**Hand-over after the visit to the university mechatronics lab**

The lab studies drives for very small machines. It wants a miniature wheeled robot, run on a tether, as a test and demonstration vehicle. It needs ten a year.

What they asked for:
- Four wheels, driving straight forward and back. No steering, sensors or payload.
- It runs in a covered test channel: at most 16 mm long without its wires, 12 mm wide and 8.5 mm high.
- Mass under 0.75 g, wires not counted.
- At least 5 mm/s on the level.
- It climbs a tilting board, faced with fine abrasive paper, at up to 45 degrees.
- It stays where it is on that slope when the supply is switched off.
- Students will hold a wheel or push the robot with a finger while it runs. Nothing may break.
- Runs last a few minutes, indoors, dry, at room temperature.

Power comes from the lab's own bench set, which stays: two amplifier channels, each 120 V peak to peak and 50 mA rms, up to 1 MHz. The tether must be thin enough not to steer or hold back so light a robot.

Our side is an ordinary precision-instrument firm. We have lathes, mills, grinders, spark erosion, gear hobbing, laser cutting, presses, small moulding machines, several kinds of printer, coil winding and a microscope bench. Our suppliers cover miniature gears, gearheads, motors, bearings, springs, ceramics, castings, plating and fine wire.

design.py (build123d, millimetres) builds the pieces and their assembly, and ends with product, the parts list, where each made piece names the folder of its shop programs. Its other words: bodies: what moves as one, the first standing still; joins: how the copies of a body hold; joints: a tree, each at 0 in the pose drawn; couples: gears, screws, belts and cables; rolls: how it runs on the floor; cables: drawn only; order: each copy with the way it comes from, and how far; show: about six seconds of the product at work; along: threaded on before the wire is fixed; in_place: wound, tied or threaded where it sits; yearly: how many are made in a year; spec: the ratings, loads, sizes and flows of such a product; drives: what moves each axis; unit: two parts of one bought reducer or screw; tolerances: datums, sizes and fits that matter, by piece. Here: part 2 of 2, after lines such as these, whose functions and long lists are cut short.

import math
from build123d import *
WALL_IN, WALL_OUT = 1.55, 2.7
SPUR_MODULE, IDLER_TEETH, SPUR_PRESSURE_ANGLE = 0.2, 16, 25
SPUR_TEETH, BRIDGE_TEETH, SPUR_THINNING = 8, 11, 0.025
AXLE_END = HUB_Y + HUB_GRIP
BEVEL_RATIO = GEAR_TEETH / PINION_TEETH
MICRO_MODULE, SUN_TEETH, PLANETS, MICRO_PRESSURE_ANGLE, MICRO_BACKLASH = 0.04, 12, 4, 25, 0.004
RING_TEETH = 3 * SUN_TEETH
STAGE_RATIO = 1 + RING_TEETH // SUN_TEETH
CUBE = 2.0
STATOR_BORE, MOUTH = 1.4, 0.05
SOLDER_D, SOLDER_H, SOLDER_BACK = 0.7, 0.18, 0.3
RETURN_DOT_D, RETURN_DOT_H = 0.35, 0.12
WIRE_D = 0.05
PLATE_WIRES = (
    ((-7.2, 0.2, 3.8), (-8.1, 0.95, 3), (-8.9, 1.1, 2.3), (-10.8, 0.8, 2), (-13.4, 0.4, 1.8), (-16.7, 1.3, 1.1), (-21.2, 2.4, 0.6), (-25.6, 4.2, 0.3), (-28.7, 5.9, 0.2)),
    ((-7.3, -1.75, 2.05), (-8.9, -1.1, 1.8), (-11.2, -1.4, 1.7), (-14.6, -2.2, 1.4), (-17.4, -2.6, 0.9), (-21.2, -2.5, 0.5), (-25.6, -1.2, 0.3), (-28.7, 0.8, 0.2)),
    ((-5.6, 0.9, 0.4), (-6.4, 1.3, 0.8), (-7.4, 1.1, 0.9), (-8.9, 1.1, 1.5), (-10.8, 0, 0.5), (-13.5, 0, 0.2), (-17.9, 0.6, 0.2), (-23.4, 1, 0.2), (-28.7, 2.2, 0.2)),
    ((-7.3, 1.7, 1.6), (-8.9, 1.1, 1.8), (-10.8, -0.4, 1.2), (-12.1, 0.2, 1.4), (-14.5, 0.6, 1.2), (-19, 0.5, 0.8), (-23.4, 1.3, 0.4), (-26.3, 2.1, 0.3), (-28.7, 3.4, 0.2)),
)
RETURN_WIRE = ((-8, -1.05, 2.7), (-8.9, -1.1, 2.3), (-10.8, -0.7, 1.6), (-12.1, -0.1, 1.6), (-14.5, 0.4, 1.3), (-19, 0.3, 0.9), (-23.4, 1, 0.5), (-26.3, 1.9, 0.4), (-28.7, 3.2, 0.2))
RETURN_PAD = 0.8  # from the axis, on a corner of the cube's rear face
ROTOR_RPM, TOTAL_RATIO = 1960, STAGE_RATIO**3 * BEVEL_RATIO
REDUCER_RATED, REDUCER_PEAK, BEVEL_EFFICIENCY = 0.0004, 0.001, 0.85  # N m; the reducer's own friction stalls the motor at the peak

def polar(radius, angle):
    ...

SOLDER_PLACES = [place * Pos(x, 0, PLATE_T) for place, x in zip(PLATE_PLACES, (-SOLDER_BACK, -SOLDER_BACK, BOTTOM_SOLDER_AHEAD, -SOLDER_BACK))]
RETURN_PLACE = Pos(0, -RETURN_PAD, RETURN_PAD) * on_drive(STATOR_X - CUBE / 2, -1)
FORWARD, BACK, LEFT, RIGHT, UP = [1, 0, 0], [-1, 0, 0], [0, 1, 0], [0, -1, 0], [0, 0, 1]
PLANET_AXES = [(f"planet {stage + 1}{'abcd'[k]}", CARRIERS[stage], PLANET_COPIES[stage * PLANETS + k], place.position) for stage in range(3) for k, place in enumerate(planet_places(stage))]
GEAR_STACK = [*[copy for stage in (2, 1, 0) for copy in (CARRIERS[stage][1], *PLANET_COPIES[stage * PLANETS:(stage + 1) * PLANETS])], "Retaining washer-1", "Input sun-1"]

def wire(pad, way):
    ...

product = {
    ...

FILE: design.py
    # The power runs from the rotor to the axle, and the planets roll between sun and ring; the ratios are counted back from axle and carriers
    "couples": [
        {"follows": "lower idler", "drive": "front axle", "ratio": -SPUR_TEETH / IDLER_TEETH, "between": ["Idler gear-1", "Spur pinion-1"]},
        {"follows": "upper idler", "drive": "lower idler", "ratio": -1, "between": ["Idler gear-2", "Idler gear-1"]},
        {"follows": "bridge", "drive": "upper idler", "ratio": -IDLER_TEETH / BRIDGE_TEETH, "between": ["Bridge gear-2", "Idler gear-2"]},
        {"follows": "left rear wheel", "drive": "bridge", "ratio": -BRIDGE_TEETH / SPUR_TEETH, "between": ["Spur pinion-2", "Bridge gear-2"]},
        {"follows": "right rear wheel", "drive": "bridge", "ratio": -BRIDGE_TEETH / SPUR_TEETH, "between": ["Spur pinion-3", "Bridge gear-1"]},
        {"follows": "reducer output", "drive": "front axle", "ratio": BEVEL_RATIO, "between": ["Pinion-1", "Axle gear-1"]},
        {"follows": "second carrier", "drive": "reducer output", "ratio": STAGE_RATIO, "between": ["Second carrier-1", "Output carrier-1"], "unit": True},
        {"follows": "first carrier", "drive": "second carrier", "ratio": STAGE_RATIO, "between": ["First carrier-1", "Second carrier-1"], "unit": True},
        {"follows": "rotor", "drive": "first carrier", "ratio": STAGE_RATIO, "between": ["Input sun-1", "First carrier-1"], "unit": True},
        *[{"follows": name, "drive": on, "ratio": -RING_TEETH / SUN_TEETH, "between": [copy, held_by], "unit": True} for name, (on, held_by), copy, _ in PLANET_AXES],
    ],
    "drives": [{
        "joint": "front axle", "by": ["Stator-1", "Rotor-1"], "speed": round(6 * ROTOR_RPM / TOTAL_RATIO),
        "rated": REDUCER_RATED * BEVEL_RATIO * BEVEL_EFFICIENCY, "peak": REDUCER_PEAK * BEVEL_RATIO * BEVEL_EFFICIENCY,
    }],
    "rolls": {"along": FORWARD, "wheels": [["front axle", "Tyre-1"], ["front axle", "Tyre-2"], ["right rear wheel", "Tyre-3"], ["left rear wheel", "Tyre-4"]], "driven_by": "front axle"},
    # Supply: two amplifier channels on the bench, each rated 120 V peak to peak and 50 mA rms at 522 to 542 kHz, and limited there.
    # A channel feeds two plates (130 pF at most) and its lead (50 pF): 26 mA rms, and under 30 with the motional current.
    # Phase A (sine) feeds the top and bottom plates by wires 1 and 3; phase B (cosine) the side plates by wires 2 and 4.
    # Wire 5 is the earthed return from the cube. Inverting B reverses the robot; with the outputs off, the preload holds it.
    # The robot carries no board, brake or sensor. The wires run on to the amplifiers, but are drawn for 22 mm only
    "cables": [
        *[wire((place * Pos(Z=SOLDER_H - WIRE_D / 4)).position, way) for place, way in zip(SOLDER_PLACES, PLATE_WIRES)],
        wire((RETURN_PLACE * Pos(Z=RETURN_DOT_H - WIRE_D / 4)).position, RETURN_WIRE),
    ],
    "order": [
        {"put": ["Body-1"]},
        # The right bridge gear is laid in its bay and backed by a shim. The shaft passes through wall and bracket, and is pressed into it.
        {"put": ["Bridge gear-1"], "from": BACK, "travel": 4},
        {"group": "bridge", "steps": [{"put": ["Bridge shaft-1"]}, {"put": ["Bridge gear-2"], "from": LEFT, "travel": 1}]},
        {"put": ["@bridge"], "from": LEFT, "travel": 6},
        # The rear axles enter between the towers from behind, and are pushed out through their walls.
        {"group": "stub", "steps": [{"put": ["Stub axle-1"]}, {"put": ["Spur pinion-3"], "from": LEFT, "travel": 1}]},
        {"put": ["@stub"], "path": [[0, AXLE_END - WALL_IN, 0], [-3, 0, 0]]},
        {"put": ["Headed axle-1"], "path": [[0, WALL_IN - AXLE_END, 0], [-3, 0, 0]]},
        # A block between the towers holds both axles out. Pinion and hubs go on to a feeler of twice END_PLAY; the hubs are glued through their cross holes.
        {"put": ["Spur pinion-2"], "from": LEFT, "travel": 3},
        {"put": ["Hub-4"], "from": LEFT, "travel": 3},
        {"put": ["Hub-3"], "from": RIGHT, "travel": 3},
        {"group": "motor", "steps": [
            {"put": ["Stator-1"]},
            *[{"put": [f"Piezo plate-{k + 1}"], "from": way, "travel": 2} for k, way in enumerate((UP, RIGHT, [0, 0, -1], LEFT))],
            {"put": [*[f"Solder dot-{k}" for k in range(1, 5)], "Return dot-1"], "in_place": "poured"},  # melted on with an iron
            {"put": ["Skid film-1"], "from": [0, 0, -1], "travel": 2},  # what it leaves bare below gets two coats of insulating lacquer
            {"put": ["Rotor-1"], "from": FORWARD, "travel": 5},
            {"put": ["Contact piece-1"], "from": BACK, "travel": 3},
            {"put": ["Preload spring-1"], "from": BACK, "travel": 3},
            {"put": ["End ring-1"], "from": BACK, "travel": 2},
        ]},
        {"group": "geared motor", "steps": [
            # The reducer arrives closed; its parts stand here one by one, as its maker would load them
            {"put": ["Ring housing-1"]},
            {"put": ["Output sleeve-1"], "from": FORWARD, "travel": 2},
            *[{"put": [copy], "from": BACK, "travel": 8} for copy in GEAR_STACK],
            {"put": ["Adapter ring-1"], "from": BACK, "travel": 3},  # until its lip meets the housing
            {"put": ["Stator holder-1"], "from": BACK, "travel": 2},
            # The rotor is turned by its tail until the flat enters the sun and the cube seats. Only then are the claws glued, from outside.
            {"put": ["@motor"], "from": BACK, "travel": 3},
        ]},
        # The adapter's sleeve stops on the milled end of its cradle, which leaves the bevel gears 0.06 of backlash with nothing to set.
        {"put": ["@geared motor"], "from": BACK, "travel": 9},
        {"put": ["Pinion-1"], "from": FORWARD, "travel": 4},  # up to the end of the shaft's flat
        {"put": ["Axle gear-1"], "from": FORWARD, "travel": 4},
        {"put": ["Front axle-1"], "from": LEFT, "travel": 8},
        {"put": ["Spur pinion-1"], "from": LEFT, "travel": 3},
        # Each pin stops on its shoulder, which sets the idler's end play.
        *[{"put": [f"Idler {part}-{k}"], "from": LEFT, "travel": 3} for k in (1, 2) for part in ("gear", "pin")],
        {"put": ["Hub-2"], "from": LEFT, "travel": 3},
        {"put": ["Hub-1"], "from": RIGHT, "travel": 3},
        {"put": ["Tyre-1", "Tyre-3"], "from": RIGHT, "travel": 3},
        {"put": ["Tyre-2", "Tyre-4"], "from": LEFT, "travel": 3},
        # The cap is lowered over the wires, which lie in the slots of its tail.
        {"put": ["Motor cap-1"], "from": UP, "travel": 5},
        # When all glue has set, journals and gears get a trace of silicone oil. The motor's cones stay dry.
    ],
    "show": [{"move": {"front axle": 460}, "seconds": 3, "steady": True}, {"move": {"front axle": 0}, "seconds": 3, "steady": True}],
    "tolerances": {
        # Both phases resonate alike only if the bore lies amid the four seats.
        "Stator": {
            "general": "ISO 2768-fH", "datums": [[RETURN_PAD, RETURN_PAD, CUBE / 2], [STATOR_BORE / 2, 0, 0]],
            "features": [{"at": [*polar(CUBE / 2, 90 * k), 0], "place": 0.02} for k in range(4)],
        },
    },
    "spec": {"size": [14.5, 10, 7], "grams": 0.66},
}
